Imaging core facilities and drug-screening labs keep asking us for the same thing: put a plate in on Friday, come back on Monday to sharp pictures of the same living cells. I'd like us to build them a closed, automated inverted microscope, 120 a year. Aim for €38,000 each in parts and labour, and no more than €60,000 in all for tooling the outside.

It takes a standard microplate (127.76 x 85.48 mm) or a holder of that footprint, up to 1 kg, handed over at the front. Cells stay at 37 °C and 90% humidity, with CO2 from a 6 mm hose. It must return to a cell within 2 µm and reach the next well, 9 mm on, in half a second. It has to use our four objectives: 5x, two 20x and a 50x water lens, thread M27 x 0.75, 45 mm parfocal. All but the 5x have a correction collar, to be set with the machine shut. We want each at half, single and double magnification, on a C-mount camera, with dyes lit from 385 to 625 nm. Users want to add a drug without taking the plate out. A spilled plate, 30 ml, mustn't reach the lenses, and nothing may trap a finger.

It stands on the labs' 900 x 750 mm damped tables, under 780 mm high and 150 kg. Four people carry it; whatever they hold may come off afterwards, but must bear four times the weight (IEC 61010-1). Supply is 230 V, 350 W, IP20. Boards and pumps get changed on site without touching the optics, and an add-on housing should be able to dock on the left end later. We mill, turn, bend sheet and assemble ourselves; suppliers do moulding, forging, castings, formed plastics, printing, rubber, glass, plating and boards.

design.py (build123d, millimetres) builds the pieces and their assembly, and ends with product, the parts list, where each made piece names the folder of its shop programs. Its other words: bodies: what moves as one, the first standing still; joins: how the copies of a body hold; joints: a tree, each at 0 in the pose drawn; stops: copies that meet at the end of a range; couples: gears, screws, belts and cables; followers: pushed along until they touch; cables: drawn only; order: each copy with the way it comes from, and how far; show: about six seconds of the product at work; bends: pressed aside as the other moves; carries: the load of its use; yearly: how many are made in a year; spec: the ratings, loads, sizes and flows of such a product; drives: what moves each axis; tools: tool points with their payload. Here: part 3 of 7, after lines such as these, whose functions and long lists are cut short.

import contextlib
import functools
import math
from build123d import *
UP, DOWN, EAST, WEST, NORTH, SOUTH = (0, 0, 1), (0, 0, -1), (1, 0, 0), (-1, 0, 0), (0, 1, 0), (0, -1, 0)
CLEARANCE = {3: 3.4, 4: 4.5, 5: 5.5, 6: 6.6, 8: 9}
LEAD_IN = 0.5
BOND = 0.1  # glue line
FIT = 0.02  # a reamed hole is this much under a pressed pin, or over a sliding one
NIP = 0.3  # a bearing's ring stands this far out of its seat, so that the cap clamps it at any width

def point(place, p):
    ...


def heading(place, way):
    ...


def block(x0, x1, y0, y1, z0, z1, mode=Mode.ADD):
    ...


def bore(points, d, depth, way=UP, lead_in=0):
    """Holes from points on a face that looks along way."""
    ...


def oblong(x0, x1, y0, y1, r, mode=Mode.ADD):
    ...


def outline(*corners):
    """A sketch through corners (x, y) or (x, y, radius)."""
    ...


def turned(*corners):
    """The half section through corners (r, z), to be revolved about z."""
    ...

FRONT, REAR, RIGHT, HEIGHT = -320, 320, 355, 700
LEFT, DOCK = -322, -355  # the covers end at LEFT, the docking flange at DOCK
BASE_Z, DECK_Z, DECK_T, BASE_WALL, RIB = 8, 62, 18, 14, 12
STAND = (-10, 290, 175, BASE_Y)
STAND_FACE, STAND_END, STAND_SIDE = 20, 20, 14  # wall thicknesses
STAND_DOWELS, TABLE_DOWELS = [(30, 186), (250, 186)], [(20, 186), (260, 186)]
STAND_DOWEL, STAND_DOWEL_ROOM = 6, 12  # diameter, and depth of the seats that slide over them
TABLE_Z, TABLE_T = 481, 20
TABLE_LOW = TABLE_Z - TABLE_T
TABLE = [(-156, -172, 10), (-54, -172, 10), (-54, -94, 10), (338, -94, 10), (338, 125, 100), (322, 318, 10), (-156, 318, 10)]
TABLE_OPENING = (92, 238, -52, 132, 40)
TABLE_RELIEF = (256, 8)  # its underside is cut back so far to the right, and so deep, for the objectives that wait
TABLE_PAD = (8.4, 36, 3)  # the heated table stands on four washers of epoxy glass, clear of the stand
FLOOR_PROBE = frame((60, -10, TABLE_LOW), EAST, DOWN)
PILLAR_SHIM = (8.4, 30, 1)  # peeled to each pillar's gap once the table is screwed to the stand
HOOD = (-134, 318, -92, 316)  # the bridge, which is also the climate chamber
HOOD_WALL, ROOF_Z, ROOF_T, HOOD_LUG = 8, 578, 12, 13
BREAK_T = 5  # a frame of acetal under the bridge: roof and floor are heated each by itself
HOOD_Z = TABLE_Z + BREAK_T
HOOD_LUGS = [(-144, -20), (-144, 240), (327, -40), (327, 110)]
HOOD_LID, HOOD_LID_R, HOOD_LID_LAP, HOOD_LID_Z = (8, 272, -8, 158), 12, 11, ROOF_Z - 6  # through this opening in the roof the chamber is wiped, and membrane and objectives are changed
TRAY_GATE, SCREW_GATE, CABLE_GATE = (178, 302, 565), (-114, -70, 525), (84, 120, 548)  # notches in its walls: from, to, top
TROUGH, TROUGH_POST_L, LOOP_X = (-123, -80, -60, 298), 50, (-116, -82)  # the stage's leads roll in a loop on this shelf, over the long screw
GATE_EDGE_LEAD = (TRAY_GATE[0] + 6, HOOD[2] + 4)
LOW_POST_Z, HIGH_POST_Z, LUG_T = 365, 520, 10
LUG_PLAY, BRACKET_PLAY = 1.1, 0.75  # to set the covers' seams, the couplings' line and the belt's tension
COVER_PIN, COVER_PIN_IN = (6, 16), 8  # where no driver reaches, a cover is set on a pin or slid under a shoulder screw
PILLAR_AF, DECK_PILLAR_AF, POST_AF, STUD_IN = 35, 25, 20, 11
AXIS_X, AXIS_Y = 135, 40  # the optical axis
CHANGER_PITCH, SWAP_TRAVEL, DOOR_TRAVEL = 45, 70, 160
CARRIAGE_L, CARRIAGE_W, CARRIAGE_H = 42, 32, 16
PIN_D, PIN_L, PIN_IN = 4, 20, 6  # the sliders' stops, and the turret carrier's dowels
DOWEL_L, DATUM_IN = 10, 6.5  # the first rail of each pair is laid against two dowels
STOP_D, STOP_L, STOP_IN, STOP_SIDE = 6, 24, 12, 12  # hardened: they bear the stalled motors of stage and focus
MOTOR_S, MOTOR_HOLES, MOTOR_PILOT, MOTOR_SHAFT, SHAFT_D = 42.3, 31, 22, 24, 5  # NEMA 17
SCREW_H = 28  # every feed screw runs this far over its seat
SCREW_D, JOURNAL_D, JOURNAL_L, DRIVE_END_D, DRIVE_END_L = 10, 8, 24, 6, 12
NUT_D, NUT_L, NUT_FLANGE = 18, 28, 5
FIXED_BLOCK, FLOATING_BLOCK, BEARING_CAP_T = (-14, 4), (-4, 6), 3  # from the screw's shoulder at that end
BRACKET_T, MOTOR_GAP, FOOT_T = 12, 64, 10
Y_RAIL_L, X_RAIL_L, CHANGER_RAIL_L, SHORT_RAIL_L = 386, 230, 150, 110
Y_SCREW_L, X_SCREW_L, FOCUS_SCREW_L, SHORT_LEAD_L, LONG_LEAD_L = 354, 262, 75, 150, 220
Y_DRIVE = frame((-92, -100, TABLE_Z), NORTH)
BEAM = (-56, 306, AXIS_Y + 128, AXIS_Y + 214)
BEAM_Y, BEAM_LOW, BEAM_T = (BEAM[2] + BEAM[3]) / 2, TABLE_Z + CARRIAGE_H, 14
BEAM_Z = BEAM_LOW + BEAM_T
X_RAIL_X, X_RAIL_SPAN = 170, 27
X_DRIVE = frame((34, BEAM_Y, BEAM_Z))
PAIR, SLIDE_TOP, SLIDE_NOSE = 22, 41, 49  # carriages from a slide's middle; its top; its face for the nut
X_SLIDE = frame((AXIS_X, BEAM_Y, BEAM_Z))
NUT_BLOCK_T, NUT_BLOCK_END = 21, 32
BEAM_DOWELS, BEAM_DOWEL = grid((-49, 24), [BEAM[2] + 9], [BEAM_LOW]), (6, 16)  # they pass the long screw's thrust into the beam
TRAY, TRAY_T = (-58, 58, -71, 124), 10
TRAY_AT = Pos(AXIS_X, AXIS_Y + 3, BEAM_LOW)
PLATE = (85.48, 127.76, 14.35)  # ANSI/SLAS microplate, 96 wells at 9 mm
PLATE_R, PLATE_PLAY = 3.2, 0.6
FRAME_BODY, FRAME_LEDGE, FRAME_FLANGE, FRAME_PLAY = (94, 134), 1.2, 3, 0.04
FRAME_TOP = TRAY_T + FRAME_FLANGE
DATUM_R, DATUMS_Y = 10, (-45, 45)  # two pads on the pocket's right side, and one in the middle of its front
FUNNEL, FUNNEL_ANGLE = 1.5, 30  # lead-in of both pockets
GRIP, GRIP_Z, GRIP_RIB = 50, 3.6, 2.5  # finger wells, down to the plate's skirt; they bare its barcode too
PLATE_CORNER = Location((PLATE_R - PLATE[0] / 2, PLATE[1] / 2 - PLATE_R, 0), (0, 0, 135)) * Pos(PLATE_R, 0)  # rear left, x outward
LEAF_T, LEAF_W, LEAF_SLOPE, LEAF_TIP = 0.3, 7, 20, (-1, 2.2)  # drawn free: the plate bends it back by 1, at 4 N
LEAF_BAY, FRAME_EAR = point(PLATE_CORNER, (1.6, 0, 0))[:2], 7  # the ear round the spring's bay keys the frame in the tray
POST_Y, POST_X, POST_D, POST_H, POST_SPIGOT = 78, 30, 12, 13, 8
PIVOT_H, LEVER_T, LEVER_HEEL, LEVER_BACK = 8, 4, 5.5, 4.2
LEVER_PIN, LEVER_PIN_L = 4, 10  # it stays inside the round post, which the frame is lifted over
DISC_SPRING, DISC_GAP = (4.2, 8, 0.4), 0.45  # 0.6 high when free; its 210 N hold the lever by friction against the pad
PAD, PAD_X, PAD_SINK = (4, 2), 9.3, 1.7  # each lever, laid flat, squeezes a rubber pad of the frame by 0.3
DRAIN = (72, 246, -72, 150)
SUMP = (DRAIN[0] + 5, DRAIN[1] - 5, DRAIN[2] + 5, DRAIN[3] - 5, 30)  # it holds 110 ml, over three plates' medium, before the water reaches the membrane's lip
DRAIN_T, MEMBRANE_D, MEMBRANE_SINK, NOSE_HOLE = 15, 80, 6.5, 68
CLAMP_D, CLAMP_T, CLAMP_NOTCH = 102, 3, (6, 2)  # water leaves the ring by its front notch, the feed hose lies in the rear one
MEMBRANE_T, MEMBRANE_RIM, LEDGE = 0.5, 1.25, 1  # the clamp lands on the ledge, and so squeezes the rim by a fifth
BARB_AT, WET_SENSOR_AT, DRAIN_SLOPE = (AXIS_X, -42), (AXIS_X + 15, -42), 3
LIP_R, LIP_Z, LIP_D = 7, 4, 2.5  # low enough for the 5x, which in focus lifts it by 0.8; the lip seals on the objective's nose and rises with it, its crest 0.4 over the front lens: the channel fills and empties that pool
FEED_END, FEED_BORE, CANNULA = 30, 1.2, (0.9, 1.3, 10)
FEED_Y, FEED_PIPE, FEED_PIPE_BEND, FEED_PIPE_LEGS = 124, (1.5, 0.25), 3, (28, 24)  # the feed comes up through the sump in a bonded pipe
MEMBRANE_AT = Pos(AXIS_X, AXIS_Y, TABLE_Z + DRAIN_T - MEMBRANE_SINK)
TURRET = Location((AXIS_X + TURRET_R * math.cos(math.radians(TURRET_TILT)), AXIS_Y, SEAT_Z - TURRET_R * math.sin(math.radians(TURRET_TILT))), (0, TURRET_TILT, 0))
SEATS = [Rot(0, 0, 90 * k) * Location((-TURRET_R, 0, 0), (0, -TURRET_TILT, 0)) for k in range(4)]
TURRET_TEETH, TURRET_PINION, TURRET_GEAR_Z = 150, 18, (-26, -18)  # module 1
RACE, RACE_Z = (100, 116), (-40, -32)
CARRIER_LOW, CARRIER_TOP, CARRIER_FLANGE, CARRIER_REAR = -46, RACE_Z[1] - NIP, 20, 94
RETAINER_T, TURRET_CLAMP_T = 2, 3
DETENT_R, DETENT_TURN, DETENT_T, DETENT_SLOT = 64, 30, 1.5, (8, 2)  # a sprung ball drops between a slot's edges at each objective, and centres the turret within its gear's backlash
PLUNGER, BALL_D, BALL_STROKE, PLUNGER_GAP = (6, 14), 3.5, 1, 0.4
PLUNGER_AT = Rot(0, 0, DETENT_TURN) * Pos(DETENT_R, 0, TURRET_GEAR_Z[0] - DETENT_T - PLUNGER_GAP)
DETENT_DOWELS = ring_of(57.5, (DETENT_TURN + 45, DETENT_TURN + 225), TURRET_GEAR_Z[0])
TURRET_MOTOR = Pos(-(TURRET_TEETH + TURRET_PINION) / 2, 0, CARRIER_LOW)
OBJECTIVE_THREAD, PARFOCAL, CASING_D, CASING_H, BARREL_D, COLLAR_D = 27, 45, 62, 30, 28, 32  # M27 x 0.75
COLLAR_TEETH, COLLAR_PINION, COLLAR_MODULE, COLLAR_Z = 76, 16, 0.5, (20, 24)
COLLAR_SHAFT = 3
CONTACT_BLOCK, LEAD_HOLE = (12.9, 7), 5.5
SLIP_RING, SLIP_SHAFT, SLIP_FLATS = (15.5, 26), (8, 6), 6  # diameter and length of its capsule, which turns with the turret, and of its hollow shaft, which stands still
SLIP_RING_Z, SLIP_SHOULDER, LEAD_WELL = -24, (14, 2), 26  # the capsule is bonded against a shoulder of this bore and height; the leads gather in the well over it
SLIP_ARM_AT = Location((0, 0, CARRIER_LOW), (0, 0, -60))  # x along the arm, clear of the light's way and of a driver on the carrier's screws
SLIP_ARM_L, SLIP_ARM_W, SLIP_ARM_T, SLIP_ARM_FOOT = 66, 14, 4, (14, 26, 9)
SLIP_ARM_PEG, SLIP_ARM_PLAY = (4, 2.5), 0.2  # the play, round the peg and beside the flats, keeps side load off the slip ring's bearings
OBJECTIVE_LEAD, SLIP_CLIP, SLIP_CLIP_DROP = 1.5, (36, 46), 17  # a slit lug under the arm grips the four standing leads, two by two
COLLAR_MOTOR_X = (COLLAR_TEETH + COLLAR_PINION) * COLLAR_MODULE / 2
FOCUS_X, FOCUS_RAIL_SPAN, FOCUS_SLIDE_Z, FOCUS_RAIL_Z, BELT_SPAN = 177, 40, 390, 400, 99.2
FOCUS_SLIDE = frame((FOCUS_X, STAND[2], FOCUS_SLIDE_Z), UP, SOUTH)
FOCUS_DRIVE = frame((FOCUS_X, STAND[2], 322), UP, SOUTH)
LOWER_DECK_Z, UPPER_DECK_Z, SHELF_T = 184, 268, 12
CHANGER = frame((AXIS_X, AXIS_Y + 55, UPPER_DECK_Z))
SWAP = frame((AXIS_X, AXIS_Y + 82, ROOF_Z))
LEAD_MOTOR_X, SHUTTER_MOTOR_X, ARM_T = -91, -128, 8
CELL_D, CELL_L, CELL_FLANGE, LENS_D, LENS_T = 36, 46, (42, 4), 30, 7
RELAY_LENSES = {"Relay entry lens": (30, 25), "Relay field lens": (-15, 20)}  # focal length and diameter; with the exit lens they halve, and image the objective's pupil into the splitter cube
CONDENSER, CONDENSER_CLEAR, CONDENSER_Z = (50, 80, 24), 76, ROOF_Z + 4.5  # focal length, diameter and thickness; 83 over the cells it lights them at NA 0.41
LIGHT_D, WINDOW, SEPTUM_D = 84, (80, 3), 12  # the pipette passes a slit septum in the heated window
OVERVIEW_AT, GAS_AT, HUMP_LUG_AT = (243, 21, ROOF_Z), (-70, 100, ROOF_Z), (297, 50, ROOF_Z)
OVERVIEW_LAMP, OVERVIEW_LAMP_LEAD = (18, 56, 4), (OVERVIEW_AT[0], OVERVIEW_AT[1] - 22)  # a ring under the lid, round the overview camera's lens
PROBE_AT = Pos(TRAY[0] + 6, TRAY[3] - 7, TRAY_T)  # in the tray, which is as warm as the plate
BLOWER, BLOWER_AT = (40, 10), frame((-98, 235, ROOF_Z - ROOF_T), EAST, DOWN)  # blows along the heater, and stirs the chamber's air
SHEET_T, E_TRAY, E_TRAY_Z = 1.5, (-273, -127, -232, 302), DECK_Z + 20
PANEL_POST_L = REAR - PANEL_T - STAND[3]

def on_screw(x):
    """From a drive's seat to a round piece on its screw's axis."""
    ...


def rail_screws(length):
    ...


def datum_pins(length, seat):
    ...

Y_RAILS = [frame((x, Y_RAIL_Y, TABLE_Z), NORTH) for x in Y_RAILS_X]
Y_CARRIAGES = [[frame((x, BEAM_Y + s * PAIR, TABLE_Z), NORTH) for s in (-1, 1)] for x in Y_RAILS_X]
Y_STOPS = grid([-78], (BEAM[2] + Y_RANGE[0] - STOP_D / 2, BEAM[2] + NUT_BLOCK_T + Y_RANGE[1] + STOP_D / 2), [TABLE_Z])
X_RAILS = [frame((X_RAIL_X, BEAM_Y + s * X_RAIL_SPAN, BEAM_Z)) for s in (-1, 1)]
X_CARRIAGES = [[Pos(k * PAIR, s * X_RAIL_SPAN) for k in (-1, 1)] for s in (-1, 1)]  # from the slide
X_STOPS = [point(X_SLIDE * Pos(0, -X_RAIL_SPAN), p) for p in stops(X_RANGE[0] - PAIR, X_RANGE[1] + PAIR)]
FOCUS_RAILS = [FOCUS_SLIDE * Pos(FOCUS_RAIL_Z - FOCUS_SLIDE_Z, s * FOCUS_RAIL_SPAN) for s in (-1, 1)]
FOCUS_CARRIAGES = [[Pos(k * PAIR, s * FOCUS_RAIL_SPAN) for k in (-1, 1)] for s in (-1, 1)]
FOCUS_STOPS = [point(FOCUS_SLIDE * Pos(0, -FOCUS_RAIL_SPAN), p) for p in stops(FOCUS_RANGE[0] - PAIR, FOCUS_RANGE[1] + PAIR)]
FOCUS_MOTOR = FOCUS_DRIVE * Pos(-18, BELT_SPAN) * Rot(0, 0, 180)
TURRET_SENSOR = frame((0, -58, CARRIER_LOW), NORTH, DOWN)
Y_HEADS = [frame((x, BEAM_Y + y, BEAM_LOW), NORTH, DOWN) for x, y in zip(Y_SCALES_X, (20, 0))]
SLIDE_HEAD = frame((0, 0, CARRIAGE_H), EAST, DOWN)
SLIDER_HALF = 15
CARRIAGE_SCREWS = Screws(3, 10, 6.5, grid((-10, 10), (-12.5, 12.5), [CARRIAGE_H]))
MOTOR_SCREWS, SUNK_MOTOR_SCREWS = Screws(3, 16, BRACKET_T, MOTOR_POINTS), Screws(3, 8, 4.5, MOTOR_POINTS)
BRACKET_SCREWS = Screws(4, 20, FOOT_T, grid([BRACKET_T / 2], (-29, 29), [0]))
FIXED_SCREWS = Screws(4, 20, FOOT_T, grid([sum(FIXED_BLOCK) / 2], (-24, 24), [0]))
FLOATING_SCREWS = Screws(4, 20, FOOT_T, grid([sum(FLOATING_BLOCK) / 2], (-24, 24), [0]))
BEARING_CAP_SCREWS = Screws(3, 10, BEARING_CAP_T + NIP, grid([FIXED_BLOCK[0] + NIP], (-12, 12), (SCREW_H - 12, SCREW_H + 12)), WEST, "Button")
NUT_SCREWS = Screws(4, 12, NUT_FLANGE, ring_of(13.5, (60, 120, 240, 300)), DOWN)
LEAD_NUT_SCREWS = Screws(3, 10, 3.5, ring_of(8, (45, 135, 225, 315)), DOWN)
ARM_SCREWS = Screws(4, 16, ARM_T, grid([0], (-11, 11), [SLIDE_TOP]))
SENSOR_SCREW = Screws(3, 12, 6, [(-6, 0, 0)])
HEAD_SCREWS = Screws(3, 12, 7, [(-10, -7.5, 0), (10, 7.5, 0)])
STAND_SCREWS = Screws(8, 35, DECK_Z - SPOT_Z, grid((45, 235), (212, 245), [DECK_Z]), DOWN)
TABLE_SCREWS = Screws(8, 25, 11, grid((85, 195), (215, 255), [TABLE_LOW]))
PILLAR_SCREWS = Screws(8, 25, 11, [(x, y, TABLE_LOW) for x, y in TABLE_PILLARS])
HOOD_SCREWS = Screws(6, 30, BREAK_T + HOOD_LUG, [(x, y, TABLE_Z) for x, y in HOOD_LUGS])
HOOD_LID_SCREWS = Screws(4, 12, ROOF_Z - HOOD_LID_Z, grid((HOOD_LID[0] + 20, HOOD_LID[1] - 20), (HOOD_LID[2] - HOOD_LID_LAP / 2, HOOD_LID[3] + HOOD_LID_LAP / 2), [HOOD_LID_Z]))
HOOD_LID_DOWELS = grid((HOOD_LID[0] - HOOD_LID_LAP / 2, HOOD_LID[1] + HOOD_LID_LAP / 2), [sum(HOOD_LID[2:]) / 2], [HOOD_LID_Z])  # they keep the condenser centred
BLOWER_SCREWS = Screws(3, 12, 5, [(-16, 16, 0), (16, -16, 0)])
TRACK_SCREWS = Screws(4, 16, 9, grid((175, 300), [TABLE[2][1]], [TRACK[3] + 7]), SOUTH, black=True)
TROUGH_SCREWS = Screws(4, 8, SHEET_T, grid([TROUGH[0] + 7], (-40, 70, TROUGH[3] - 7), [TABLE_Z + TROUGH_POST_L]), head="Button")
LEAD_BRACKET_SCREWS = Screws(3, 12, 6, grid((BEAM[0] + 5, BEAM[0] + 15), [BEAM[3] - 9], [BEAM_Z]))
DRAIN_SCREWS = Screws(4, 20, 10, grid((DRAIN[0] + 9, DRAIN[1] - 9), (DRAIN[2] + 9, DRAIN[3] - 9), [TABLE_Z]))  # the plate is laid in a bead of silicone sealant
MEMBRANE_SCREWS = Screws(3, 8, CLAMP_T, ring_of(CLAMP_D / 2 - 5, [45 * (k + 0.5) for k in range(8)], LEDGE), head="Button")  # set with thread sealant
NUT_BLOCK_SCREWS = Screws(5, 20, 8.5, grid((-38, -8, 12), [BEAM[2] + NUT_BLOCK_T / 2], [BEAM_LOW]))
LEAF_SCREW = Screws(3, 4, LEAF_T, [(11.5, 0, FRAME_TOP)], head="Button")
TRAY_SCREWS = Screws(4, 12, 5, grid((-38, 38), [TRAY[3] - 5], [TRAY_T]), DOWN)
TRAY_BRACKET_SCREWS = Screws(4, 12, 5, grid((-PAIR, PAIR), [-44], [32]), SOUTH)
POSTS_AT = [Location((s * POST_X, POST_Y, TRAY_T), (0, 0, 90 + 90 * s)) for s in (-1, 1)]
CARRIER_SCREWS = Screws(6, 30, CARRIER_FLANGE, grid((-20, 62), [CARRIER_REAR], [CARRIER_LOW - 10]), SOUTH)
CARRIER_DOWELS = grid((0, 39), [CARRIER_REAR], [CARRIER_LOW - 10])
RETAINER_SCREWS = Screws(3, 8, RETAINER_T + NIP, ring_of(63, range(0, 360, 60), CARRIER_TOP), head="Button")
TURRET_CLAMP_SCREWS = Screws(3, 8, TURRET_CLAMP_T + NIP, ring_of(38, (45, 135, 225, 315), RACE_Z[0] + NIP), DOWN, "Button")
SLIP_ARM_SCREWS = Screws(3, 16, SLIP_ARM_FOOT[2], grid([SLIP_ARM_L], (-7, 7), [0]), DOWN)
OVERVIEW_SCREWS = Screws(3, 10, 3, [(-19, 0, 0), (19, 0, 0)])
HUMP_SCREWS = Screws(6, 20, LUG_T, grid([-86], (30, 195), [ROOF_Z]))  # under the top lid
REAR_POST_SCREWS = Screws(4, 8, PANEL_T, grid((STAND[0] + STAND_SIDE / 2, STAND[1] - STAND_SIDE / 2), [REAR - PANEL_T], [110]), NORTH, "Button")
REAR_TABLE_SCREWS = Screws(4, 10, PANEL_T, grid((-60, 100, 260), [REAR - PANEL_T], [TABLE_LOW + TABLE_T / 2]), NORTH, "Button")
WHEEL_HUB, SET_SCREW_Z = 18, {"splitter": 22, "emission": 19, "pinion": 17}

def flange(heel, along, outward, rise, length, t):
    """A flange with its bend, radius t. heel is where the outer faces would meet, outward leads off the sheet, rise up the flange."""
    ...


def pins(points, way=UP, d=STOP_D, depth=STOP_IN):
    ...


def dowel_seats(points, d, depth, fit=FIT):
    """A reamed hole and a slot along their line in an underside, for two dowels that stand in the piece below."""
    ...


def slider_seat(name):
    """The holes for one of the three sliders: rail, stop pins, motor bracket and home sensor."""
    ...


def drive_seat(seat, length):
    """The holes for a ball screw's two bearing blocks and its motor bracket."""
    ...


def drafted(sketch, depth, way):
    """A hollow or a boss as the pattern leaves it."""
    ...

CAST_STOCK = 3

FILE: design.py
STAND_RIM, BRIDGE_RIM = Plane.XZ.offset(-STAND[3] - CAST_STOCK), Plane.XY.offset(HOOD_Z - CAST_STOCK)  # as cast


def stand_hollow():
    x0, x1, face, rim = STAND
    middle = (DECK_Z + TABLE_LOW) / 2
    with BuildSketch(STAND_RIM) as rooms:
        for z0, z1 in ((DECK_Z + STAND_END, middle - RIB / 2), (middle + RIB / 2, TABLE_LOW - STAND_END)):
            oblong(x0 + STAND_SIDE, x1 - STAND_SIDE, z0, z1, 12)
    with BuildPart() as hollow:
        add(drafted(rooms.sketch, rim + CAST_STOCK - face - STAND_FACE, SOUTH))
        fillet(hollow.edges().group_by(Axis.Y)[0], 5)
    return hollow.part


def stand_body(stock=0):
    """The stand's outside as cast. With stock its face stands proud; its rim and ends always do."""
    with BuildSketch(STAND_RIM) as outside:
        oblong(*STAND[:2], DECK_Z - 5.5, TABLE_LOW + 5.5, 4.5)
    return drafted(outside.sketch, STAND[3] + CAST_STOCK - STAND[2] + stock, SOUTH)


def make_stand():
    with BuildPart() as stand:
        add(stand_body())
        add(stand_hollow(), mode=Mode.SUBTRACT)
        block(STAND[0], STAND[1], *STAND[2:], DECK_Z, TABLE_LOW, Mode.INTERSECT)
        STAND_SCREWS.tap(STAND_END + 4)
        TABLE_SCREWS.tap()
        dowel_seats([(x, y, DECK_Z) for x, y in STAND_DOWELS], STAND_DOWEL, STAND_DOWEL_ROOM)
        pins([(x, y, TABLE_LOW) for x, y in TABLE_DOWELS], d=STAND_DOWEL, depth=10)
        bore(REAR_POST_SCREWS.raised(-PANEL_POST_L), 4, 10, NORTH)
        for screws in (rail_screws(SHORT_RAIL_L).at(*FOCUS_RAILS), FIXED_SCREWS.at(FOCUS_DRIVE), BRACKET_SCREWS.at(FOCUS_MOTOR)):
            screws.tap()
        pins(FOCUS_STOPS, SOUTH)
        pins(datum_pins(SHORT_RAIL_L, FOCUS_RAILS[0]), SOUTH, PIN_D, DATUM_IN)
    return stand.part


CHAMBER = (HOOD[0] + HOOD_WALL, HOOD[1] - HOOD_WALL + 1, HOOD[2] + HOOD_WALL - 2.5, HOOD[3] - HOOD_WALL + 1.5, 10)


def hood_lugs():
    with BuildSketch() as lugs:
        with Locations(*[(x - math.copysign(5, x), y) for x, y in HOOD_LUGS]):
            SlotCenterToCenter(10, 20)
    return lugs.sketch


def bridge_hollow():
    with BuildSketch(BRIDGE_RIM) as inside:
        oblong(*CHAMBER)
    with BuildPart() as hollow:
        add(drafted(inside.sketch, ROOF_Z - ROOF_T - BRIDGE_RIM.origin.Z, UP))
        fillet(hollow.edges().group_by(Axis.Z)[-1], 4)
    return hollow.part


def bridge_body(stock=0):
    """The bridge's outside as cast. With stock its roof stands proud; its rim and front always do."""
    x0, x1, y0, y1 = HOOD
    with BuildSketch(BRIDGE_RIM) as outside:
        oblong(x0, x1, y0 - 6, y1, 16)
    with BuildPart() as body:
        add(drafted(outside.sketch, ROOF_Z + stock - BRIDGE_RIM.origin.Z, UP))
        add(drafted(BRIDGE_RIM * hood_lugs(), HOOD_LUG + CAST_STOCK, UP))
        fillet([e for e in body.edges(Select.NEW) if e.center().Z > HOOD_Z], 3)
    return body.part


def lid_plan(grow, z):
    x0, x1, y0, y1 = HOOD_LID
    with BuildSketch(Plane.XY.offset(z)) as plan_view:
        oblong(x0 - grow, x1 + grow, y0 - grow, y1 + grow, HOOD_LID_R + grow)
    return plan_view.sketch


def make_bridge():
    with BuildPart() as bridge:
        add(bridge_body())
        add(bridge_hollow(), mode=Mode.SUBTRACT)
        block(LEFT, RIGHT, HOOD[2], REAR, HOOD_Z, ROOF_Z, Mode.INTERSECT)
        for x0, x1, top in (TRAY_GATE, SCREW_GATE):
            block(x0, x1, HOOD[2], HOOD[2] + 2 * HOOD_WALL, TABLE_Z, top, Mode.SUBTRACT)
        block(HOOD[0], HOOD[0] + 2 * HOOD_WALL, *CABLE_GATE[:2], TABLE_Z, CABLE_GATE[2], Mode.SUBTRACT)
        HOOD_SCREWS.clear()
        BLOWER_SCREWS.at(BLOWER_AT).tap(ROOF_T)
        extrude(lid_plan(0, ROOF_Z - ROOF_T), amount=ROOF_T, mode=Mode.SUBTRACT)
        extrude(lid_plan(HOOD_LID_LAP, HOOD_LID_Z), amount=ROOF_T, mode=Mode.SUBTRACT)
        HOOD_LID_SCREWS.tap(ROOF_T)
        pins(HOOD_LID_DOWELS, d=PIN_D, depth=ROOF_T)
        bore([GAS_AT], 5, ROOF_T)
        bore([(*GATE_EDGE_LEAD, ROOF_Z)], 3.5, ROOF_Z - TRAY_GATE[2])
        HUMP_SCREWS.tap(ROOF_T)
        pins([HUMP_LUG_AT], d=COVER_PIN[0], depth=COVER_PIN_IN)
        slider_seat("shutter")
    return bridge.part

def make_chamber_lid():  # it lifts off with light unit, dispensing guide and overview camera
    with BuildPart() as lid:
        extrude(lid_plan(-0.5, ROOF_Z - ROOF_T), amount=ROOF_T)
        extrude(lid_plan(HOOD_LID_LAP - 0.5, HOOD_LID_Z), amount=ROOF_Z - HOOD_LID_Z)
        HOOD_LID_SCREWS.clear()
        dowel_seats(HOOD_LID_DOWELS, PIN_D, ROOF_T)
        bore([(AXIS_X, AXIS_Y, ROOF_Z)], CONDENSER_CLEAR, ROOF_T)
        bore([(AXIS_X, AXIS_Y, ROOF_Z)], WINDOW[0] + 2 * BOND, WINDOW[1])
        bore([OVERVIEW_AT], 16, ROOF_T)
        bore([(*OVERVIEW_LAMP_LEAD, ROOF_Z)], 3.5, ROOF_T)
        OVERVIEW_SCREWS.at(Pos(OVERVIEW_AT)).tap()
        slider_seat("swap")
    return lid.part


def make_thermal_break():
    with BuildPart() as piece:
        with BuildSketch(Plane.XY.offset(TABLE_Z)):
            oblong(*HOOD, 12)
            add(hood_lugs())
            oblong(*CHAMBER, Mode.SUBTRACT)
            oblong(*TRAY_GATE[:2], FRONT, 0, 1, Mode.SUBTRACT)
            with Locations(Y_STOPS[0][:2]):
                Circle(STOP_D / 2 + 0.5, mode=Mode.SUBTRACT)
        extrude(amount=BREAK_T)
        HOOD_SCREWS.clear()
    return piece.part


def make_cable_trough():
    x0, x1, y0, y1 = TROUGH
    z = TABLE_Z + TROUGH_POST_L
    with BuildPart() as trough:
        block(x0 + 2 * SHEET_T, x1, y0, y1, z, z + SHEET_T)
        flange((x0, y0, z + SHEET_T), (0, y1 - y0, 0), WEST, DOWN, 12, SHEET_T)
        TROUGH_SCREWS.clear()
    return trough.part


def make_roof_foam():
    with BuildPart() as foam:
        with BuildSketch(Plane.XY.offset(ROOF_Z)):
            oblong(HOOD[0] + 68, HOOD[1] - 20, HOOD_LID[3] + 17, HOOD[3] - 10, 10)
        extrude(amount=10)
    return foam.part


def make_table():
    with BuildPart() as table:
        with BuildSketch(Plane.XY.offset(TABLE_LOW)):
            add(outline(*TABLE))
            oblong(*TABLE_OPENING, Mode.SUBTRACT)
        extrude(amount=TABLE_T)
        with BuildSketch(Plane.XY.offset(TABLE_LOW)):
            oblong(TABLE_OPENING[0], TABLE_RELIEF[0], *TABLE_OPENING[2:])
        extrude(amount=TABLE_RELIEF[1], mode=Mode.SUBTRACT)
        with BuildSketch(Plane.XY.offset(TABLE_LOW)):
            oblong(STAND[0] - 4, STAND[1] + 4, STAND[2] - 4, STAND[3] + 4, 10)
        extrude(amount=TABLE_PAD[2], mode=Mode.SUBTRACT)
        bore([FLOOR_PROBE.position], 5, 10, DOWN)
        for screws in (TABLE_SCREWS, PILLAR_SCREWS):
            screws.clear(TABLE_T)
        dowel_seats([(x, y, TABLE_LOW) for x, y in TABLE_DOWELS], STAND_DOWEL, STAND_DOWEL_ROOM)
        for screws in (rail_screws(Y_RAIL_L).at(*Y_RAILS), DRAIN_SCREWS, HOOD_SCREWS, TRACK_SCREWS, REAR_TABLE_SCREWS):
            screws.tap()
        bore(TROUGH_SCREWS.raised(-TROUGH_POST_L), 4, 10)
        pins(datum_pins(Y_RAIL_L, Y_RAILS[0]), d=PIN_D, depth=DATUM_IN)
        drive_seat(Y_DRIVE, Y_SCREW_L)
        pins(Y_STOPS)
    return table.part


def hexagon_post(af, length, top_hole, depth=17):
    with BuildPart() as post:
        with BuildSketch():
            RegularPolygon(af / 2, 6, major_radius=False)
        extrude(amount=length)
        bore([(0, 0, 0)], 8, 17, DOWN)
        bore([(0, 0, length)], top_hole, depth)
    return post.part


def make_table_pillar():
    return hexagon_post(PILLAR_AF, TABLE_LOW - PILLAR_SHIM[2] - DECK_Z, 8)


def make_lower_pillar():
    return hexagon_post(DECK_PILLAR_AF, LOWER_DECK_Z - SHELF_T - DECK_Z, 8)


def make_upper_pillar():
    return hexagon_post(DECK_PILLAR_AF, UPPER_DECK_Z - SHELF_T - LOWER_DECK_Z, 8)


def make_low_post():
    return hexagon_post(POST_AF, LOW_POST_Z - DECK_Z, 6)


def make_high_post():
    return hexagon_post(POST_AF, HIGH_POST_Z - DECK_Z, COVER_PIN[0] - FIT, COVER_PIN_IN)


# ---------------------------------------------------------------- feed drives
def pedestal(x0, x1, half, foot, top):
    extrude(Plane.YZ.offset(x0) * outline((-foot, 0), (foot, 0), (foot, FOOT_T), (half, FOOT_T, 2.6), (half, top, 3), (-half, top, 3), (-half, FOOT_T, 2.6), (-foot, FOOT_T)), amount=x1 - x0, dir=EAST)


def make_motor_bracket():
    with BuildPart() as bracket:
        pedestal(0, BRACKET_T, 21, 36, SCREW_H + 21)
        bore([(0, 0, SCREW_H)], MOTOR_PILOT + 0.05, BRACKET_T, WEST, LEAD_IN)  # NEMA 17 pilot
        MOTOR_SCREWS.at(on_screw(0)).clear()
        BRACKET_SCREWS.clear(play=BRACKET_PLAY)
    return bracket.part


def make_fixed_block():
    with BuildPart() as piece:
        pedestal(FIXED_BLOCK[0] + NIP, FIXED_BLOCK[1], 17, 30, SCREW_H + 17)
        bore([(FIXED_BLOCK[0] + NIP, 0, SCREW_H)], 22 - FIT, -FIXED_BLOCK[0] - NIP, WEST, LEAD_IN)  # two angular contact bearings 708, face to face, which the cap squeezes together
        bore([(FIXED_BLOCK[0], 0, SCREW_H)], 17, FIXED_BLOCK[1] - FIXED_BLOCK[0], WEST)
        BEARING_CAP_SCREWS.tap()
        FIXED_SCREWS.clear()
    return piece.part


def make_floating_block():
    with BuildPart() as piece:
        pedestal(*FLOATING_BLOCK, 17, 30, SCREW_H + 15)
        bore([(FLOATING_BLOCK[1], 0, SCREW_H)], 19 - FIT, FLOATING_BLOCK[1], EAST, LEAD_IN)  # bearing 626, flush: the screw's clip goes on outside
        bore([(0, 0, SCREW_H)], 16, -FLOATING_BLOCK[0], EAST)
        FLOATING_SCREWS.clear()
    return piece.part


def make_bearing_cap():
    with BuildPart() as cap:
        with BuildSketch(Plane.YZ.offset(FIXED_BLOCK[0])):
            with Locations((0, SCREW_H)):
                RectangleRounded(34, 34, 3)
                Circle(8.5, mode=Mode.SUBTRACT)
        extrude(amount=-BEARING_CAP_T)
        BEARING_CAP_SCREWS.clear()
    return cap.part


def lathed(section):
    with BuildPart() as piece:
        revolve(turned(*section), Axis.Z)
    return piece.part


SPACER_L = 4
SPACER_SECTION = [(4.05, 0), (6, 0), (6, SPACER_L), (4.05, SPACER_L)]


def make_bearing_spacer():
    return lathed(SPACER_SECTION)


def nut_seat(place, length):
    """The seat of a flanged nut, and the way of its screw."""
    way = heading(place, DOWN)
    bore([place.position], NUT_D + 0.05, NUT_L - NUT_FLANGE + 1, way, LEAD_IN)
    bore([place.position], SCREW_D + 2.5, length, way)
    NUT_SCREWS.at(place).tap()


def screw_slide(span, carriages):
    """A slide on four carriages, with a feed screw through it and a read head under it."""
    with BuildPart() as slide:
        with BuildSketch(Plane.XY.offset(CARRIAGE_H)):
            oblong(-SLIDE_NOSE, PAIR + CARRIAGE_L / 2, -span - 17, span + 17, 3)
        extrude(amount=SLIDE_TOP - CARRIAGE_H)
        nut_seat(on_screw(-SLIDE_NOSE), SLIDE_NOSE + PAIR + CARRIAGE_L / 2)
        CARRIAGE_SCREWS.at(*sum(carriages, [])).clear(SLIDE_TOP - CARRIAGE_H)
        HEAD_SCREWS.at(SLIDE_HEAD).tap()
    return slide.part


def make_slider():
    with BuildPart() as slider:
        with BuildSketch(Plane.XY.offset(CARRIAGE_H)):
            oblong(-SLIDER_HALF, SLIDER_HALF, -18, 18, 2)
        extrude(amount=SLIDE_TOP - CARRIAGE_H)
        bore([(-SLIDER_HALF, 0, SCREW_H)], 10.4, 2 * SLIDER_HALF, WEST, LEAD_IN)
        LEAD_NUT_SCREWS.at(on_screw(-SLIDER_HALF)).tap()
        CARRIAGE_SCREWS.clear(SLIDE_TOP - CARRIAGE_H)
        ARM_SCREWS.tap()
    return slider.part


# ---------------------------------------------------------------- the stage
Y_NUT = Y_DRIVE * on_screw(BEAM[2] - Y_DRIVE.position.Y)


def make_beam():
    with BuildPart() as beam:
        with BuildSketch(Plane.XY.offset(BEAM_LOW)):
            oblong(*BEAM, 6)
        extrude(amount=BEAM_T)
        CARRIAGE_SCREWS.at(*sum(Y_CARRIAGES, [])).clear(BEAM_T)
        NUT_BLOCK_SCREWS.clear(BEAM_T)
        rail_screws(X_RAIL_L).at(*X_RAILS).tap()
        HEAD_SCREWS.at(*Y_HEADS).tap()
        drive_seat(X_DRIVE, X_SCREW_L)
        pins(X_STOPS, depth=BEAM_T)
        pins(datum_pins(X_RAIL_L, X_RAILS[0]), d=PIN_D, depth=DATUM_IN)
        bore(BEAM_DOWELS, BEAM_DOWEL[0] + FIT, BEAM_DOWEL[1] / 2 + 1, DOWN)
        LEAD_BRACKET_SCREWS.tap()
    return beam.part


def make_nut_block():
    x, low, top = Y_NUT.position.X, TABLE_Z + 4, Y_NUT.position.Z + 13
    with BuildPart() as piece:
        extrude(Plane.XZ.offset(-BEAM[2]) * outline((x - 19, low), (NUT_BLOCK_END, low), (NUT_BLOCK_END, BEAM_LOW), (x + 19, BEAM_LOW, 7), (x + 19, top, 3), (x - 19, top, 3)), amount=NUT_BLOCK_T, dir=NORTH)
        nut_seat(Y_NUT, NUT_BLOCK_T)
        NUT_BLOCK_SCREWS.tap(BEAM_LOW - low)
        pins(BEAM_DOWELS, d=BEAM_DOWEL[0], depth=BEAM_DOWEL[1] / 2)
    return piece.part


LEAD_CLAMP_Y = (BEAM_Y + 4, BEAM_Y + 14)


def make_lead_bracket():  # reaches over the trough, and grips the stage's flat leads in its slit
    x, (y0, y1), top = LOOP_X[1], LEAD_CLAMP_Y, CABLE_GATE[2]
    low, near, far = TABLE_Z + TROUGH_POST_L + SHEET_T + 1, BEAM[3] - 15, BEAM[3] - 3
    with BuildPart() as bracket:
        block(BEAM[0], BEAM[0] + 20, near, far, BEAM_Z, top)
        extrude(Plane.XY.offset(low) * outline((BEAM[0], near), (BEAM[0], far), (x + 4, far, 4), (x + 4, y1), (x - 4, y1, 2), (x - 4, y0, 2), (x + 10, y0, 2), (x + 10, near, 3)), amount=top - low)
        block(x - 0.75, x + 0.75, y0, y1, low + 1.5, top, Mode.SUBTRACT)
        LEAD_BRACKET_SCREWS.clear(top - BEAM_Z)
    return bracket.part


def make_cross_slide():
    with BuildPart() as slide:
        add(screw_slide(X_RAIL_SPAN, X_CARRIAGES))
        TRAY_BRACKET_SCREWS.tap()
    return slide.part


def make_tray_bracket():
    with BuildPart() as bracket:
        extrude(Plane.XZ.offset(-TRAY_AT.position.Y - TRAY[3]) * outline(*[(AXIS_X + x, z, 3) for x, z in [(-46, BEAM_LOW + TRAY_T), (46, BEAM_LOW + TRAY_T), (46, BEAM_Z + 12), (30, BEAM_Z + SLIDE_TOP),
                                                                                              (-30, BEAM_Z + SLIDE_TOP), (-46, BEAM_Z + 12)]]), amount=10, dir=SOUTH)
        TRAY_BRACKET_SCREWS.at(X_SLIDE).clear(10)
        TRAY_SCREWS.at(TRAY_AT).tap()
    return bracket.part


def frame_body(play=0):
    with BuildSketch() as body:
        RectangleRounded(FRAME_BODY[0] + 2 * play, FRAME_BODY[1] + 2 * play, 7 + play)
        with Locations(LEAF_BAY):
            Circle(FRAME_EAR + play)
        fillet(body.vertices().sort_by_distance((*LEAF_BAY, 0))[:2], 3.1 - play)
    return body.sketch


def plate_pocket():
    """Takes an ANSI/SLAS microplate with corners of any radius, or a bought holder of that footprint for slides or dishes."""
    with BuildSketch() as pocket:
        RectangleRounded(PLATE[0] + 2 * PLATE_PLAY, PLATE[1] + 2 * PLATE_PLAY, 2.1)
        with Locations(LEAF_BAY):
            Circle(FRAME_EAR - 2.4)
        with Locations(*[(PLATE[0] / 2 + DATUM_R, y) for y in DATUMS_Y], (0, -PLATE[1] / 2 - DATUM_R)):
            Circle(DATUM_R, mode=Mode.SUBTRACT)
    return pocket.sketch


def funnel(part):
    """The lead-in round the one opening in a piece's top."""
    top = part.faces().filter_by(Plane.XY).sort_by(Axis.Z)[-1]
    chamfer(top.inner_wires()[0].edges(), FUNNEL, angle=90 - FUNNEL_ANGLE, reference=top)


def make_tray():
    with BuildPart() as tray:
        with BuildSketch():
            oblong(*TRAY, 6)
            add(frame_body(FRAME_PLAY), mode=Mode.SUBTRACT)
        extrude(amount=TRAY_T)
        funnel(tray)
        with BuildSketch(Plane.XY.offset(GRIP_Z)):  # closed to the outside, so that no finger is caught at the gate
            RectangleRounded(TRAY[1] - TRAY[0] - 2 * GRIP_RIB, GRIP, 4.2)
        extrude(amount=TRAY_T, mode=Mode.SUBTRACT)
        TRAY_SCREWS.clear(TRAY_T)
        bore([seat.position for seat in POSTS_AT], POST_SPIGOT + FIT, TRAY_T)
        bore([PROBE_AT.position], 5, TRAY_T)
        bore(LEAF_SCREW.at(PLATE_CORNER).raised(-FRAME_FLANGE), CLEARANCE[3], TRAY_T)
    return tray.part


def make_sample_frame():
    with BuildSketch() as window:  # leaves a ledge under each corner of the plate, clear of the objective's nose at the outermost wells
        RectangleRounded(PLATE[0] + 2 * PLATE_PLAY, PLATE[1] - 5, 2.1)
        RectangleRounded(PLATE[0] - 30, PLATE[1] + 2 * PLATE_PLAY, 2.1)
        add(plate_pocket(), mode=Mode.INTERSECT)
    with BuildPart() as holder:
        extrude(frame_body(), amount=TRAY_T)
        with BuildSketch(Plane.XY.offset(TRAY_T)):
            oblong(TRAY[0] + 2, TRAY[1] - 2, TRAY[2] + 1, TRAY[3] - 13, 6)
        extrude(amount=FRAME_FLANGE)
        extrude(Plane.XY.offset(FRAME_LEDGE) * plate_pocket(), amount=FRAME_TOP, mode=Mode.SUBTRACT)
        extrude(window.sketch, amount=FRAME_LEDGE, mode=Mode.SUBTRACT)
        funnel(holder)
        block(*TRAY[:2], -GRIP / 2, GRIP / 2, GRIP_Z, FRAME_TOP, Mode.SUBTRACT)
        bore([point(seat, (0, 0, FRAME_FLANGE)) for seat in POSTS_AT], POST_D + 0.3, FRAME_FLANGE)
        bore([point(seat, (PAD_X, 0, FRAME_FLANGE)) for seat in POSTS_AT], PAD[0] + 0.2, PAD_SINK)
        LEAF_SCREW.at(PLATE_CORNER).tap(FRAME_FLANGE)
    return holder.part


def make_plate_spring():  # the plate slides down its slope, and is pushed into the corner of the three datum pads
    (x, z), slope, end = LEAF_TIP, math.radians(LEAF_SLOPE), LEAF_SCREW.points[0][0] + 4.5
    x2, z2 = x + LEAF_T * math.cos(slope), z - LEAF_T * math.sin(slope)
    with BuildPart() as leaf:
        extrude(Plane.XZ * outline((end, FRAME_TOP), (end, FRAME_TOP + LEAF_T), (x + (FRAME_TOP + LEAF_T - z) * math.tan(slope), FRAME_TOP + LEAF_T, 5 * LEAF_T), (x, z), (x2, z2),
                                   (x2 + (FRAME_TOP - z2) * math.tan(slope), FRAME_TOP, 4 * LEAF_T)), amount=LEAF_W / 2, both=True)
        LEAF_SCREW.clear()
    return leaf.part


SPIGOT_R = (POST_SPIGOT - FIT) / 2
POST_SECTION = [(0, -8), (SPIGOT_R - LEAD_IN, -8), (SPIGOT_R, LEAD_IN - 8), (SPIGOT_R, 0), (POST_D / 2, 0), (POST_D / 2, POST_H - 1), (POST_D / 2 - 1, POST_H), (0, POST_H)]
LEVER_Y = -(LEVER_T + DISC_GAP) / 2


def make_lever_post():
    with BuildPart() as post:
        revolve(turned(*POST_SECTION), Axis.Z)
        block(-POST_D, POST_D, LEVER_Y, -LEVER_Y, PIVOT_H - LEVER_HEEL, POST_H, Mode.SUBTRACT)
        bore([(0, POST_D / 2, PIVOT_H)], LEVER_PIN - FIT, POST_D, NORTH)
    return post.part


def make_cam_lever():
    cam = FRAME_FLANGE - PIVOT_H
    with BuildPart() as lever:
        extrude(outline((-LEVER_HEEL, LEVER_BACK), (-LEVER_HEEL, 0), (-4, cam, 4), (12, cam, 4), (26, 0, 1.5), (26, LEVER_BACK, 1.5)), amount=LEVER_T)
        bore([(0, 0, LEVER_T)], LEVER_PIN + 0.1, LEVER_T)
    return lever.part


# ---------------------------------------------------------------- the immersion unit
SUMP_Z = MEMBRANE_AT.position.Z + LEDGE
GUTTER = Location((AXIS_X, AXIS_Y - CLAMP_D / 2, SUMP_Z), (DRAIN_SLOPE, 0, 0))
GUTTER_L, GUTTER_W = 37, 42
FEED_PATH = [point(MEMBRANE_AT, (0, FEED_Y - AXIS_Y - y, LIP_Z - z)) for y, z in ((0, FEED_PIPE_LEGS[0]), (0, 0), (FEED_PIPE_LEGS[1], 0))]


def make_drain_plate():
    with BuildPart() as plate:
        with BuildSketch(Plane.XY.offset(TABLE_Z)):
            oblong(*DRAIN, 6)
            with Locations((AXIS_X, AXIS_Y)):
                Circle(NOSE_HOLE / 2, mode=Mode.SUBTRACT)
        extrude(amount=DRAIN_T)
        with BuildSketch(Plane.XY.offset(SUMP_Z)):
            oblong(*SUMP)
        extrude(amount=MEMBRANE_SINK, mode=Mode.SUBTRACT)
        bore([point(MEMBRANE_AT, (0, 0, LEDGE))], MEMBRANE_D + 0.5, LEDGE)
        with BuildSketch(Plane.XY.offset(TABLE_Z)):  # room for the objectives that wait
            oblong(AXIS_X - 42, TABLE_OPENING[1] - 2, AXIS_Y - 66, AXIS_Y + 66, 30)
        extrude(amount=5, mode=Mode.SUBTRACT)
        with BuildSketch(Plane(GUTTER)):
            oblong(-GUTTER_W / 2, GUTTER_W / 2, -GUTTER_L, 0, 4.2)
        extrude(amount=DRAIN_T, mode=Mode.SUBTRACT)
        bore([(*BARB_AT, TABLE_Z), (*WET_SENSOR_AT, TABLE_Z)], 5, DRAIN_T, DOWN)
        bore([(AXIS_X, FEED_Y, SUMP_Z)], FEED_PIPE[0] + BOND, DRAIN_T)
        DRAIN_SCREWS.clear(DRAIN_T)
        MEMBRANE_SCREWS.at(MEMBRANE_AT).tap(DRAIN_T)
    return plate.part


def make_feed_pipe():
    d, wall = FEED_PIPE
    with BuildPart() as pipe:
        with BuildLine():
            FilletPolyline(*FEED_PATH, radius=FEED_PIPE_BEND)
        with BuildSketch(Plane(FEED_PATH[0])):
            Circle(d / 2)
            Circle(d / 2 - wall, mode=Mode.SUBTRACT)
        sweep()
    return pipe.part


def make_membrane():
    r = NOSE_HOLE / 2
    with BuildPart() as membrane:
        with BuildSketch():
            Circle(MEMBRANE_D / 2)
            Circle(r, mode=Mode.SUBTRACT)
        extrude(amount=MEMBRANE_RIM)
        revolve(turned((LIP_R, LIP_Z - MEMBRANE_T / 2), (r, 0), (r + 1, 0), (r + 1, MEMBRANE_T), (r, MEMBRANE_T), (LIP_R, LIP_Z + MEMBRANE_T / 2)), Axis.Z)
        with Locations((0, 0, LIP_Z)):
            Torus(LIP_R, LIP_D / 2)
        foot = MEMBRANE_T / 2 + (LIP_Z - MEMBRANE_T / 2) * (r - FEED_END) / (r - LIP_R)
        extrude(Plane.YZ * outline((LIP_R, LIP_Z - 1.1), (FEED_END, foot), (FEED_END, LIP_Z + 1.1), (LIP_R, LIP_Z + 1.1)), amount=1.2, both=True)  # the water channel
        bore([(0, FEED_END, LIP_Z)], FEED_BORE, FEED_END - LIP_R + LIP_D, NORTH)
    return membrane.part


def clamp_blank():
    with BuildPart() as clamp:
        with BuildSketch(Plane.XY.offset(LEDGE)):
            Circle(CLAMP_D / 2)
            Circle(NOSE_HOLE / 2 + 2, mode=Mode.SUBTRACT)
        extrude(amount=CLAMP_T)
        MEMBRANE_SCREWS.clear()
    return clamp.part


def make_membrane_clamp():
    wide, deep = CLAMP_NOTCH
    with BuildPart() as clamp:
        add(clamp_blank())
        block(-wide / 2, wide / 2, -CLAMP_D, CLAMP_D, LEDGE + CLAMP_T - deep, LEDGE + CLAMP_T, Mode.SUBTRACT)
    return clamp.part


# ---------------------------------------------------------------- focus, turret and objectives
BACKLASH = 0.08  # of the module, on each wheel


def gear(module, teeth):
    """Involute teeth, 20 degrees, one of them on the x axis."""
    pitch_r = module * teeth / 2
    base_r, root_r, tip_r = pitch_r * math.cos(math.radians(20)), pitch_r - 1.25 * module, pitch_r + module

    def involute(r):
        a = math.acos(min(base_r / r, 1))
        return math.tan(a) - a

    def flank(k, side, r):
        a = 2 * math.pi * k / teeth + side * ((math.pi / 2 - BACKLASH) / teeth + involute(pitch_r) - involute(r))
        return r * math.cos(a), r * math.sin(a)

    start = max(base_r, root_r)
    edges = []
    for k in range(teeth):
        edges += [Edge.make_three_point_arc(*[flank(k, side, r) for r in (start, (start + tip_r) / 2, tip_r)]) for side in (-1, 1)]
        edges += [Edge.make_line(flank(k, -1, tip_r), flank(k, 1, tip_r)), Edge.make_line(flank(k, 1, root_r), flank(k + 1, -1, root_r))]
        if start > root_r:
            edges += [Edge.make_line(flank(k, side, root_r), flank(k, side, start)) for side in (-1, 1)]
    return Face(Wire(edges))


def cut_teeth(module, teeth, low, high):
    with BuildSketch(Plane.XY.offset(low)) as gaps:
        Circle(module * (teeth / 2 + 2))
        add(gear(module, teeth), mode=Mode.SUBTRACT)
    extrude(gaps.sketch, amount=high - low, dir=UP, mode=Mode.SUBTRACT)


def on_motor_shaft(z, depth, screw_z, hub):
    """The bore for a motor's shaft, and the thread of the set screw that bears on its flat."""
    bore([(0, 0, z)], SHAFT_D + FIT, depth)
    bore([(hub / 2, 0, screw_z)], 3, hub / 2, EAST)


def make_focus_slide():
    here = FOCUS_SLIDE.inverse() * TURRET
    with BuildPart() as slide:
        add(screw_slide(FOCUS_RAIL_SPAN, FOCUS_CARRIAGES))
        CARRIER_SCREWS.at(here).tap()
        pins([point(here, p) for p in CARRIER_DOWELS], d=PIN_D, depth=PIN_IN)
    return slide.part


def make_turret_carrier():
    motor_x, back = TURRET_MOTOR.position.X, CARRIER_REAR - CARRIER_FLANGE
    with BuildPart() as carrier:
        extrude(Plane.XY.offset(CARRIER_LOW) * outline((motor_x - 24, -24, 6), (-40, -71, 30), (71, -71, 55), (71, CARRIER_REAR), (-32, CARRIER_REAR), (-32, back, 10), (motor_x - 24, 24, 6)),
                amount=CARRIER_TOP - CARRIER_LOW)
        block(-32, 71, back, CARRIER_REAR, CARRIER_LOW - CARRIER_FLANGE, CARRIER_LOW)
        bore([(0, 0, CARRIER_TOP)], RACE[1] + FIT, CARRIER_TOP - RACE_Z[0], lead_in=LEAD_IN)  # the thin bearing is preloaded: both rings slide into their seats, and are clamped
        bore([(0, 0, RACE_Z[1])], RACE[1] - 6, RACE_Z[1] - CARRIER_LOW)
        bore([TURRET_MOTOR.position], MOTOR_PILOT + 0.05, RACE_Z[1] - CARRIER_LOW, DOWN, LEAD_IN)
        SUNK_MOTOR_SCREWS.at(TURRET_MOTOR).clear(CARRIER_TOP - CARRIER_LOW)
        bore([PLUNGER_AT.position], PLUNGER[0], PLUNGER_AT.position.Z - CARRIER_LOW)
        CARRIER_SCREWS.clear()
        bore(CARRIER_DOWELS, PIN_D + FIT, 8, NORTH)
        RETAINER_SCREWS.tap()
        SENSOR_SCREW.at(TURRET_SENSOR).tap()
        SLIP_ARM_SCREWS.at(SLIP_ARM_AT).tap()
        bore([point(SLIP_ARM_AT, (SLIP_ARM_L, 0, 0))], SLIP_ARM_PEG[0] + 2 * SLIP_ARM_PLAY, SLIP_ARM_PEG[1] + 1, DOWN)
    return carrier.part


def make_bearing_retainer():
    with BuildPart() as ring:
        with BuildSketch(Plane.XY.offset(RACE_Z[1])):
            Circle(RACE[1] / 2 + 12)
            Circle(RACE[1] / 2 - 3, mode=Mode.SUBTRACT)
        extrude(amount=RETAINER_T)
        RETAINER_SCREWS.clear()
        bore([PLUNGER_AT.position], CLEARANCE[PLUNGER[0]], PLUNGER[1])
    return ring.part

def make_detent_ring():
    with BuildPart() as ring:
        with BuildSketch(Plane.XY.offset(TURRET_GEAR_Z[0])):
            Circle(TURRET_TEETH / 2 - 3)
            Circle(RACE[0] / 2 + 3 + BOND, mode=Mode.SUBTRACT)
            with PolarLocations(DETENT_R, len(SEATS), DETENT_TURN):
                SlotOverall(*DETENT_SLOT, mode=Mode.SUBTRACT)
        extrude(amount=-DETENT_T)
        bore(DETENT_DOWELS, PIN_D + BOND, DETENT_T)
    return ring.part


CLAMP_BORE, BEAM_D = 17, 24
TURRET_TOP, JOURNAL_R, JOURNAL_END = 12, (RACE[0] - FIT) / 2, RACE_Z[0] + NIP
SLIP_SEAT_R, LEAD_WELL_Z = (SLIP_RING[0] + BOND) / 2, SLIP_RING_Z + SLIP_SHOULDER[1]
TURRET_BORE = [(LEAD_WELL / 2, TURRET_TOP), (LEAD_WELL / 2, LEAD_WELL_Z), (SLIP_SHOULDER[0] / 2, LEAD_WELL_Z), (SLIP_SHOULDER[0] / 2, SLIP_RING_Z), (SLIP_SEAT_R, SLIP_RING_Z),
               (SLIP_SEAT_R, JOURNAL_END + LEAD_IN), (SLIP_SEAT_R + LEAD_IN, JOURNAL_END)]
TURRET_SECTION = [(JOURNAL_R - LEAD_IN, JOURNAL_END), (JOURNAL_R, JOURNAL_END + LEAD_IN), (JOURNAL_R, RACE_Z[1]), (RACE[0] / 2 + 3, RACE_Z[1]), (RACE[0] / 2 + 3, TURRET_GEAR_Z[0]),
                  (TURRET_TEETH / 2 + 1, TURRET_GEAR_Z[0]), (TURRET_TEETH / 2 + 1, TURRET_GEAR_Z[1]), (TURRET_TEETH / 2 - 2, TURRET_GEAR_Z[1]), (TURRET_TEETH / 2 - 2, TURRET_TOP), *TURRET_BORE]
SEAT_DEPTH, CONTACTS, LEAD_HOLE_L = 7, [seat * Pos(COLLAR_MOTOR_X, 0) for seat in SEATS], 28


def make_turret():
    with BuildPart() as turret:
        revolve(turned(*TURRET_SECTION), Axis.Z)
        for seat in SEATS:
            split(bisect_by=Plane(seat), keep=Keep.BOTTOM)
        for seat in SEATS:
            bore([seat.position], OBJECTIVE_THREAD, SEAT_DEPTH, heading(seat, UP))  # M27 x 0.75
            bore([seat.position], BEAM_D, 50, heading(seat, UP))
        for seat in CONTACTS:  # each lead runs down to the well over the slip ring
            bore([seat.position], CONTACT_BLOCK[0] + BOND, CONTACT_BLOCK[1], heading(seat, UP))
            bore([seat.position], LEAD_HOLE, LEAD_HOLE_L, heading(seat, UP))
        TURRET_CLAMP_SCREWS.tap()
        pins(DETENT_DOWELS, DOWN, PIN_D, DOWEL_L - DETENT_T)
        cut_teeth(1, TURRET_TEETH, *TURRET_GEAR_Z)
    return turret.part


def make_turret_clamp():
    with BuildPart() as clamp:
        with BuildSketch(Plane.XY.offset(RACE_Z[0])):
            Circle(RACE[0] / 2 + 3)
            Circle(CLAMP_BORE / 2, mode=Mode.SUBTRACT)
            with PolarLocations(30, len(SEATS)):
                Circle(BEAM_D / 2 + 2, mode=Mode.SUBTRACT)
        extrude(amount=-TURRET_CLAMP_T)
        TURRET_CLAMP_SCREWS.clear()
    return clamp.part


def make_slip_ring_arm():  # its fork holds the slip ring's shaft by the flats
    (long, wide, high), (peg_d, peg_h) = SLIP_ARM_FOOT, SLIP_ARM_PEG
    half, tip, jaw = SLIP_ARM_W / 2, SLIP_SHAFT[0] / 2 + 1, SLIP_FLATS / 2 + SLIP_ARM_PLAY
    clip_low = -SLIP_CLIP_DROP - 2 * OBJECTIVE_LEAD
    with BuildPart() as arm:
        extrude(Plane.XY.offset(-high) * outline((-tip, -half, 2), (SLIP_ARM_L, -half), (SLIP_ARM_L, half), (-tip, half, 2), (-tip, jaw), (tip, jaw), (tip, -jaw), (-tip, -jaw)), amount=SLIP_ARM_T)
        chamfer(arm.edges().group_by(Axis.Z)[-1].filter_by(Axis.X).sort_by(SortBy.LENGTH)[:2], LEAD_IN)
        with BuildSketch(Plane.XY.offset(-high)):
            oblong(SLIP_ARM_L - long / 2, SLIP_ARM_L + long / 2, -wide / 2, wide / 2, 3)
        extrude(amount=high)
        rod(peg_d, 0, peg_h, at=(SLIP_ARM_L, 0))
        chamfer(arm.edges().group_by(Axis.Z)[-1], LEAD_IN)
        block(*SLIP_CLIP, -half, half, clip_low, -high)
        block(*SLIP_CLIP, -OBJECTIVE_LEAD, OBJECTIVE_LEAD, clip_low, OBJECTIVE_LEAD - SLIP_CLIP_DROP, Mode.SUBTRACT)
        SLIP_ARM_SCREWS.clear()
    return arm.part


PINION_Z, PINION_HUB = [z - CARRIER_LOW for z in TURRET_GEAR_Z], 15
PINION_SECTION = [(0, 12), (PINION_HUB / 2, 12), (PINION_HUB / 2, PINION_Z[0]), (TURRET_PINION / 2 + 1, PINION_Z[0]), (TURRET_PINION / 2 + 1, PINION_Z[1]), (0, PINION_Z[1])]


def make_turret_pinion():
    with BuildPart() as pinion:
        revolve(turned(*PINION_SECTION), Axis.Z)
        cut_teeth(1, TURRET_PINION, *PINION_Z)
        on_motor_shaft(PINION_Z[1], PINION_Z[1], SET_SCREW_Z["pinion"], PINION_HUB)
    return pinion.part


CASING_FLOOR, CAP_T, HEATER_Z, COLLAR_MOTOR_D, COLLAR_MOTOR_Z = 18, 2, 8, 10, 1.5
CASING_SECTION = [(BARREL_D / 2 + 0.05, COLLAR_MOTOR_Z), (CASING_D / 2 - 1, COLLAR_MOTOR_Z), (CASING_D / 2 - 1, 0), (CASING_D / 2, 0), (CASING_D / 2, CASING_H - CAP_T), (CASING_D / 2 - 2, CASING_H - CAP_T),
                  (CASING_D / 2 - 2, CASING_FLOOR), (COLLAR_D / 2 + 0.05, CASING_FLOOR), (COLLAR_D / 2 + 0.05, HEATER_Z), (BARREL_D / 2 + 0.05, HEATER_Z)]
CAP_SECTION = [(BARREL_D / 2 + BOND, CASING_H - CAP_T), (CASING_D / 2 + 0.05, CASING_H - CAP_T), (CASING_D / 2 + 0.05, CASING_H - 5), (CASING_D / 2 + 1, CASING_H - 5), (CASING_D / 2 + 1, CASING_H - 1),
               (CASING_D / 2, CASING_H), (BARREL_D / 2 + BOND, CASING_H)]  # sealed to barrel and casing; the objective is changed with them, on its thread
HEATER_WELL = (-COLLAR_D / 2 - 1.4, 0)  # the motor's pins and the heater's two wires are soldered to the back of the contact ring


def make_objective_casing():
    with BuildPart() as casing:
        revolve(turned(*CASING_SECTION), Axis.Z)
        bore([(COLLAR_MOTOR_X, 0, CASING_FLOOR)], COLLAR_MOTOR_D + 0.1, CASING_FLOOR - COLLAR_MOTOR_Z)
        bore([(*HEATER_WELL, CASING_FLOOR)], 3.5, CASING_FLOOR)
    return casing.part


def make_casing_cap():
    return lathed(CAP_SECTION)


def collar_wheel_section(teeth, hole):
    tip = COLLAR_MODULE * (teeth / 2 + 1)
    return [(hole / 2, COLLAR_Z[0]), (tip, COLLAR_Z[0]), (tip, COLLAR_Z[1]), (hole / 2, COLLAR_Z[1])]


def collar_wheel(teeth, hole):
    with BuildPart() as wheel:
        revolve(turned(*collar_wheel_section(teeth, hole)), Axis.Z)
        cut_teeth(COLLAR_MODULE, teeth, *COLLAR_Z)
    return wheel.part


COLLAR_GEAR, COLLAR_DRIVER = (COLLAR_TEETH, COLLAR_D + 2 * FIT), (COLLAR_PINION, COLLAR_SHAFT + FIT)  # bonded: the adhesive keys into the collar's knurl and the shaft's flat


def make_collar_gear():
    return collar_wheel(*COLLAR_GEAR)


def make_collar_pinion():
    return collar_wheel(*COLLAR_DRIVER)


# ---------------------------------------------------------------- the optics
CELL_SEAT = LENS_T + 1
CELL_LOW = CELL_FLANGE[1] - CELL_L
CELL_OUTSIDE = [(CELL_D / 2 - 0.03 - LEAD_IN, CELL_LOW), (CELL_D / 2 - 0.03, CELL_LOW + LEAD_IN), (CELL_D / 2 - 0.03, 0), (CELL_FLANGE[0] / 2, 0), (CELL_FLANGE[0] / 2, CELL_FLANGE[1])]
CELL_SECTION = CELL_OUTSIDE + [(LENS_D / 2 + 0.05, CELL_FLANGE[1]), (LENS_D / 2 + 0.05, CELL_FLANGE[1] - CELL_SEAT), (LENS_D / 2 - 1.5, CELL_FLANGE[1] - CELL_SEAT), (LENS_D / 2 - 1.5, CELL_LOW + CELL_SEAT),
                               (LENS_D / 2 + 0.05, CELL_LOW + CELL_SEAT), (LENS_D / 2 + 0.05, CELL_LOW)]
GUIDE_SECTION = CELL_OUTSIDE + [(LENS_D / 2, CELL_FLANGE[1]), (5.25, -22), (5.25, CELL_LOW)]
CHANGER_CELLS = [Pos(k * CHANGER_PITCH, AXIS_Y - CHANGER.position.Y, SLIDE_TOP + ARM_T) for k in (-1, 0, 1)]
SWAP_CELLS = [Pos(k * SWAP_TRAVEL / 2, AXIS_Y - SWAP.position.Y, SLIDE_TOP + ARM_T) for k in (-1, 1)]
RELAY_LOW, RELAY_TOP, RELAY_FIELD_Z = -47, 50, 13  # entry and exit lens stand their focal lengths apart, the field lens in the image between them
RELAY_ENTRY_R, RELAY_FIELD_R = (d / 2 for _, d in RELAY_LENSES.values())
RELAY_SECTION = [(CELL_D / 2 - 0.03 - LEAD_IN, RELAY_LOW), (CELL_D / 2 - 0.03, RELAY_LOW + LEAD_IN), *CELL_OUTSIDE[2:], (RELAY_ENTRY_R + 2.5, CELL_FLANGE[1]), (RELAY_ENTRY_R + 2.5, RELAY_TOP),
                 (RELAY_ENTRY_R + 0.05, RELAY_TOP), (RELAY_ENTRY_R + 0.05, RELAY_TOP - LENS_T), (RELAY_ENTRY_R - 1, RELAY_TOP - LENS_T), (RELAY_ENTRY_R - 1, RELAY_FIELD_Z + LENS_T),
                 (RELAY_FIELD_R + 0.05, RELAY_FIELD_Z + LENS_T), (RELAY_FIELD_R + 0.05, RELAY_FIELD_Z), (RELAY_FIELD_R - 1, RELAY_FIELD_Z), (RELAY_FIELD_R - 1, RELAY_FIELD_Z - 3),
                 (LENS_D / 2 - 1.5, RELAY_FIELD_Z - 3), (LENS_D / 2 - 1.5, RELAY_LOW + LENS_T), (LENS_D / 2 + 0.05, RELAY_LOW + LENS_T), (LENS_D / 2 + 0.05, RELAY_LOW)]
CONDENSER_CELL_D, CONDENSER_SEAT = CONDENSER[1] + 5, CONDENSER_Z - ROOF_Z - SLIDE_TOP - ARM_T
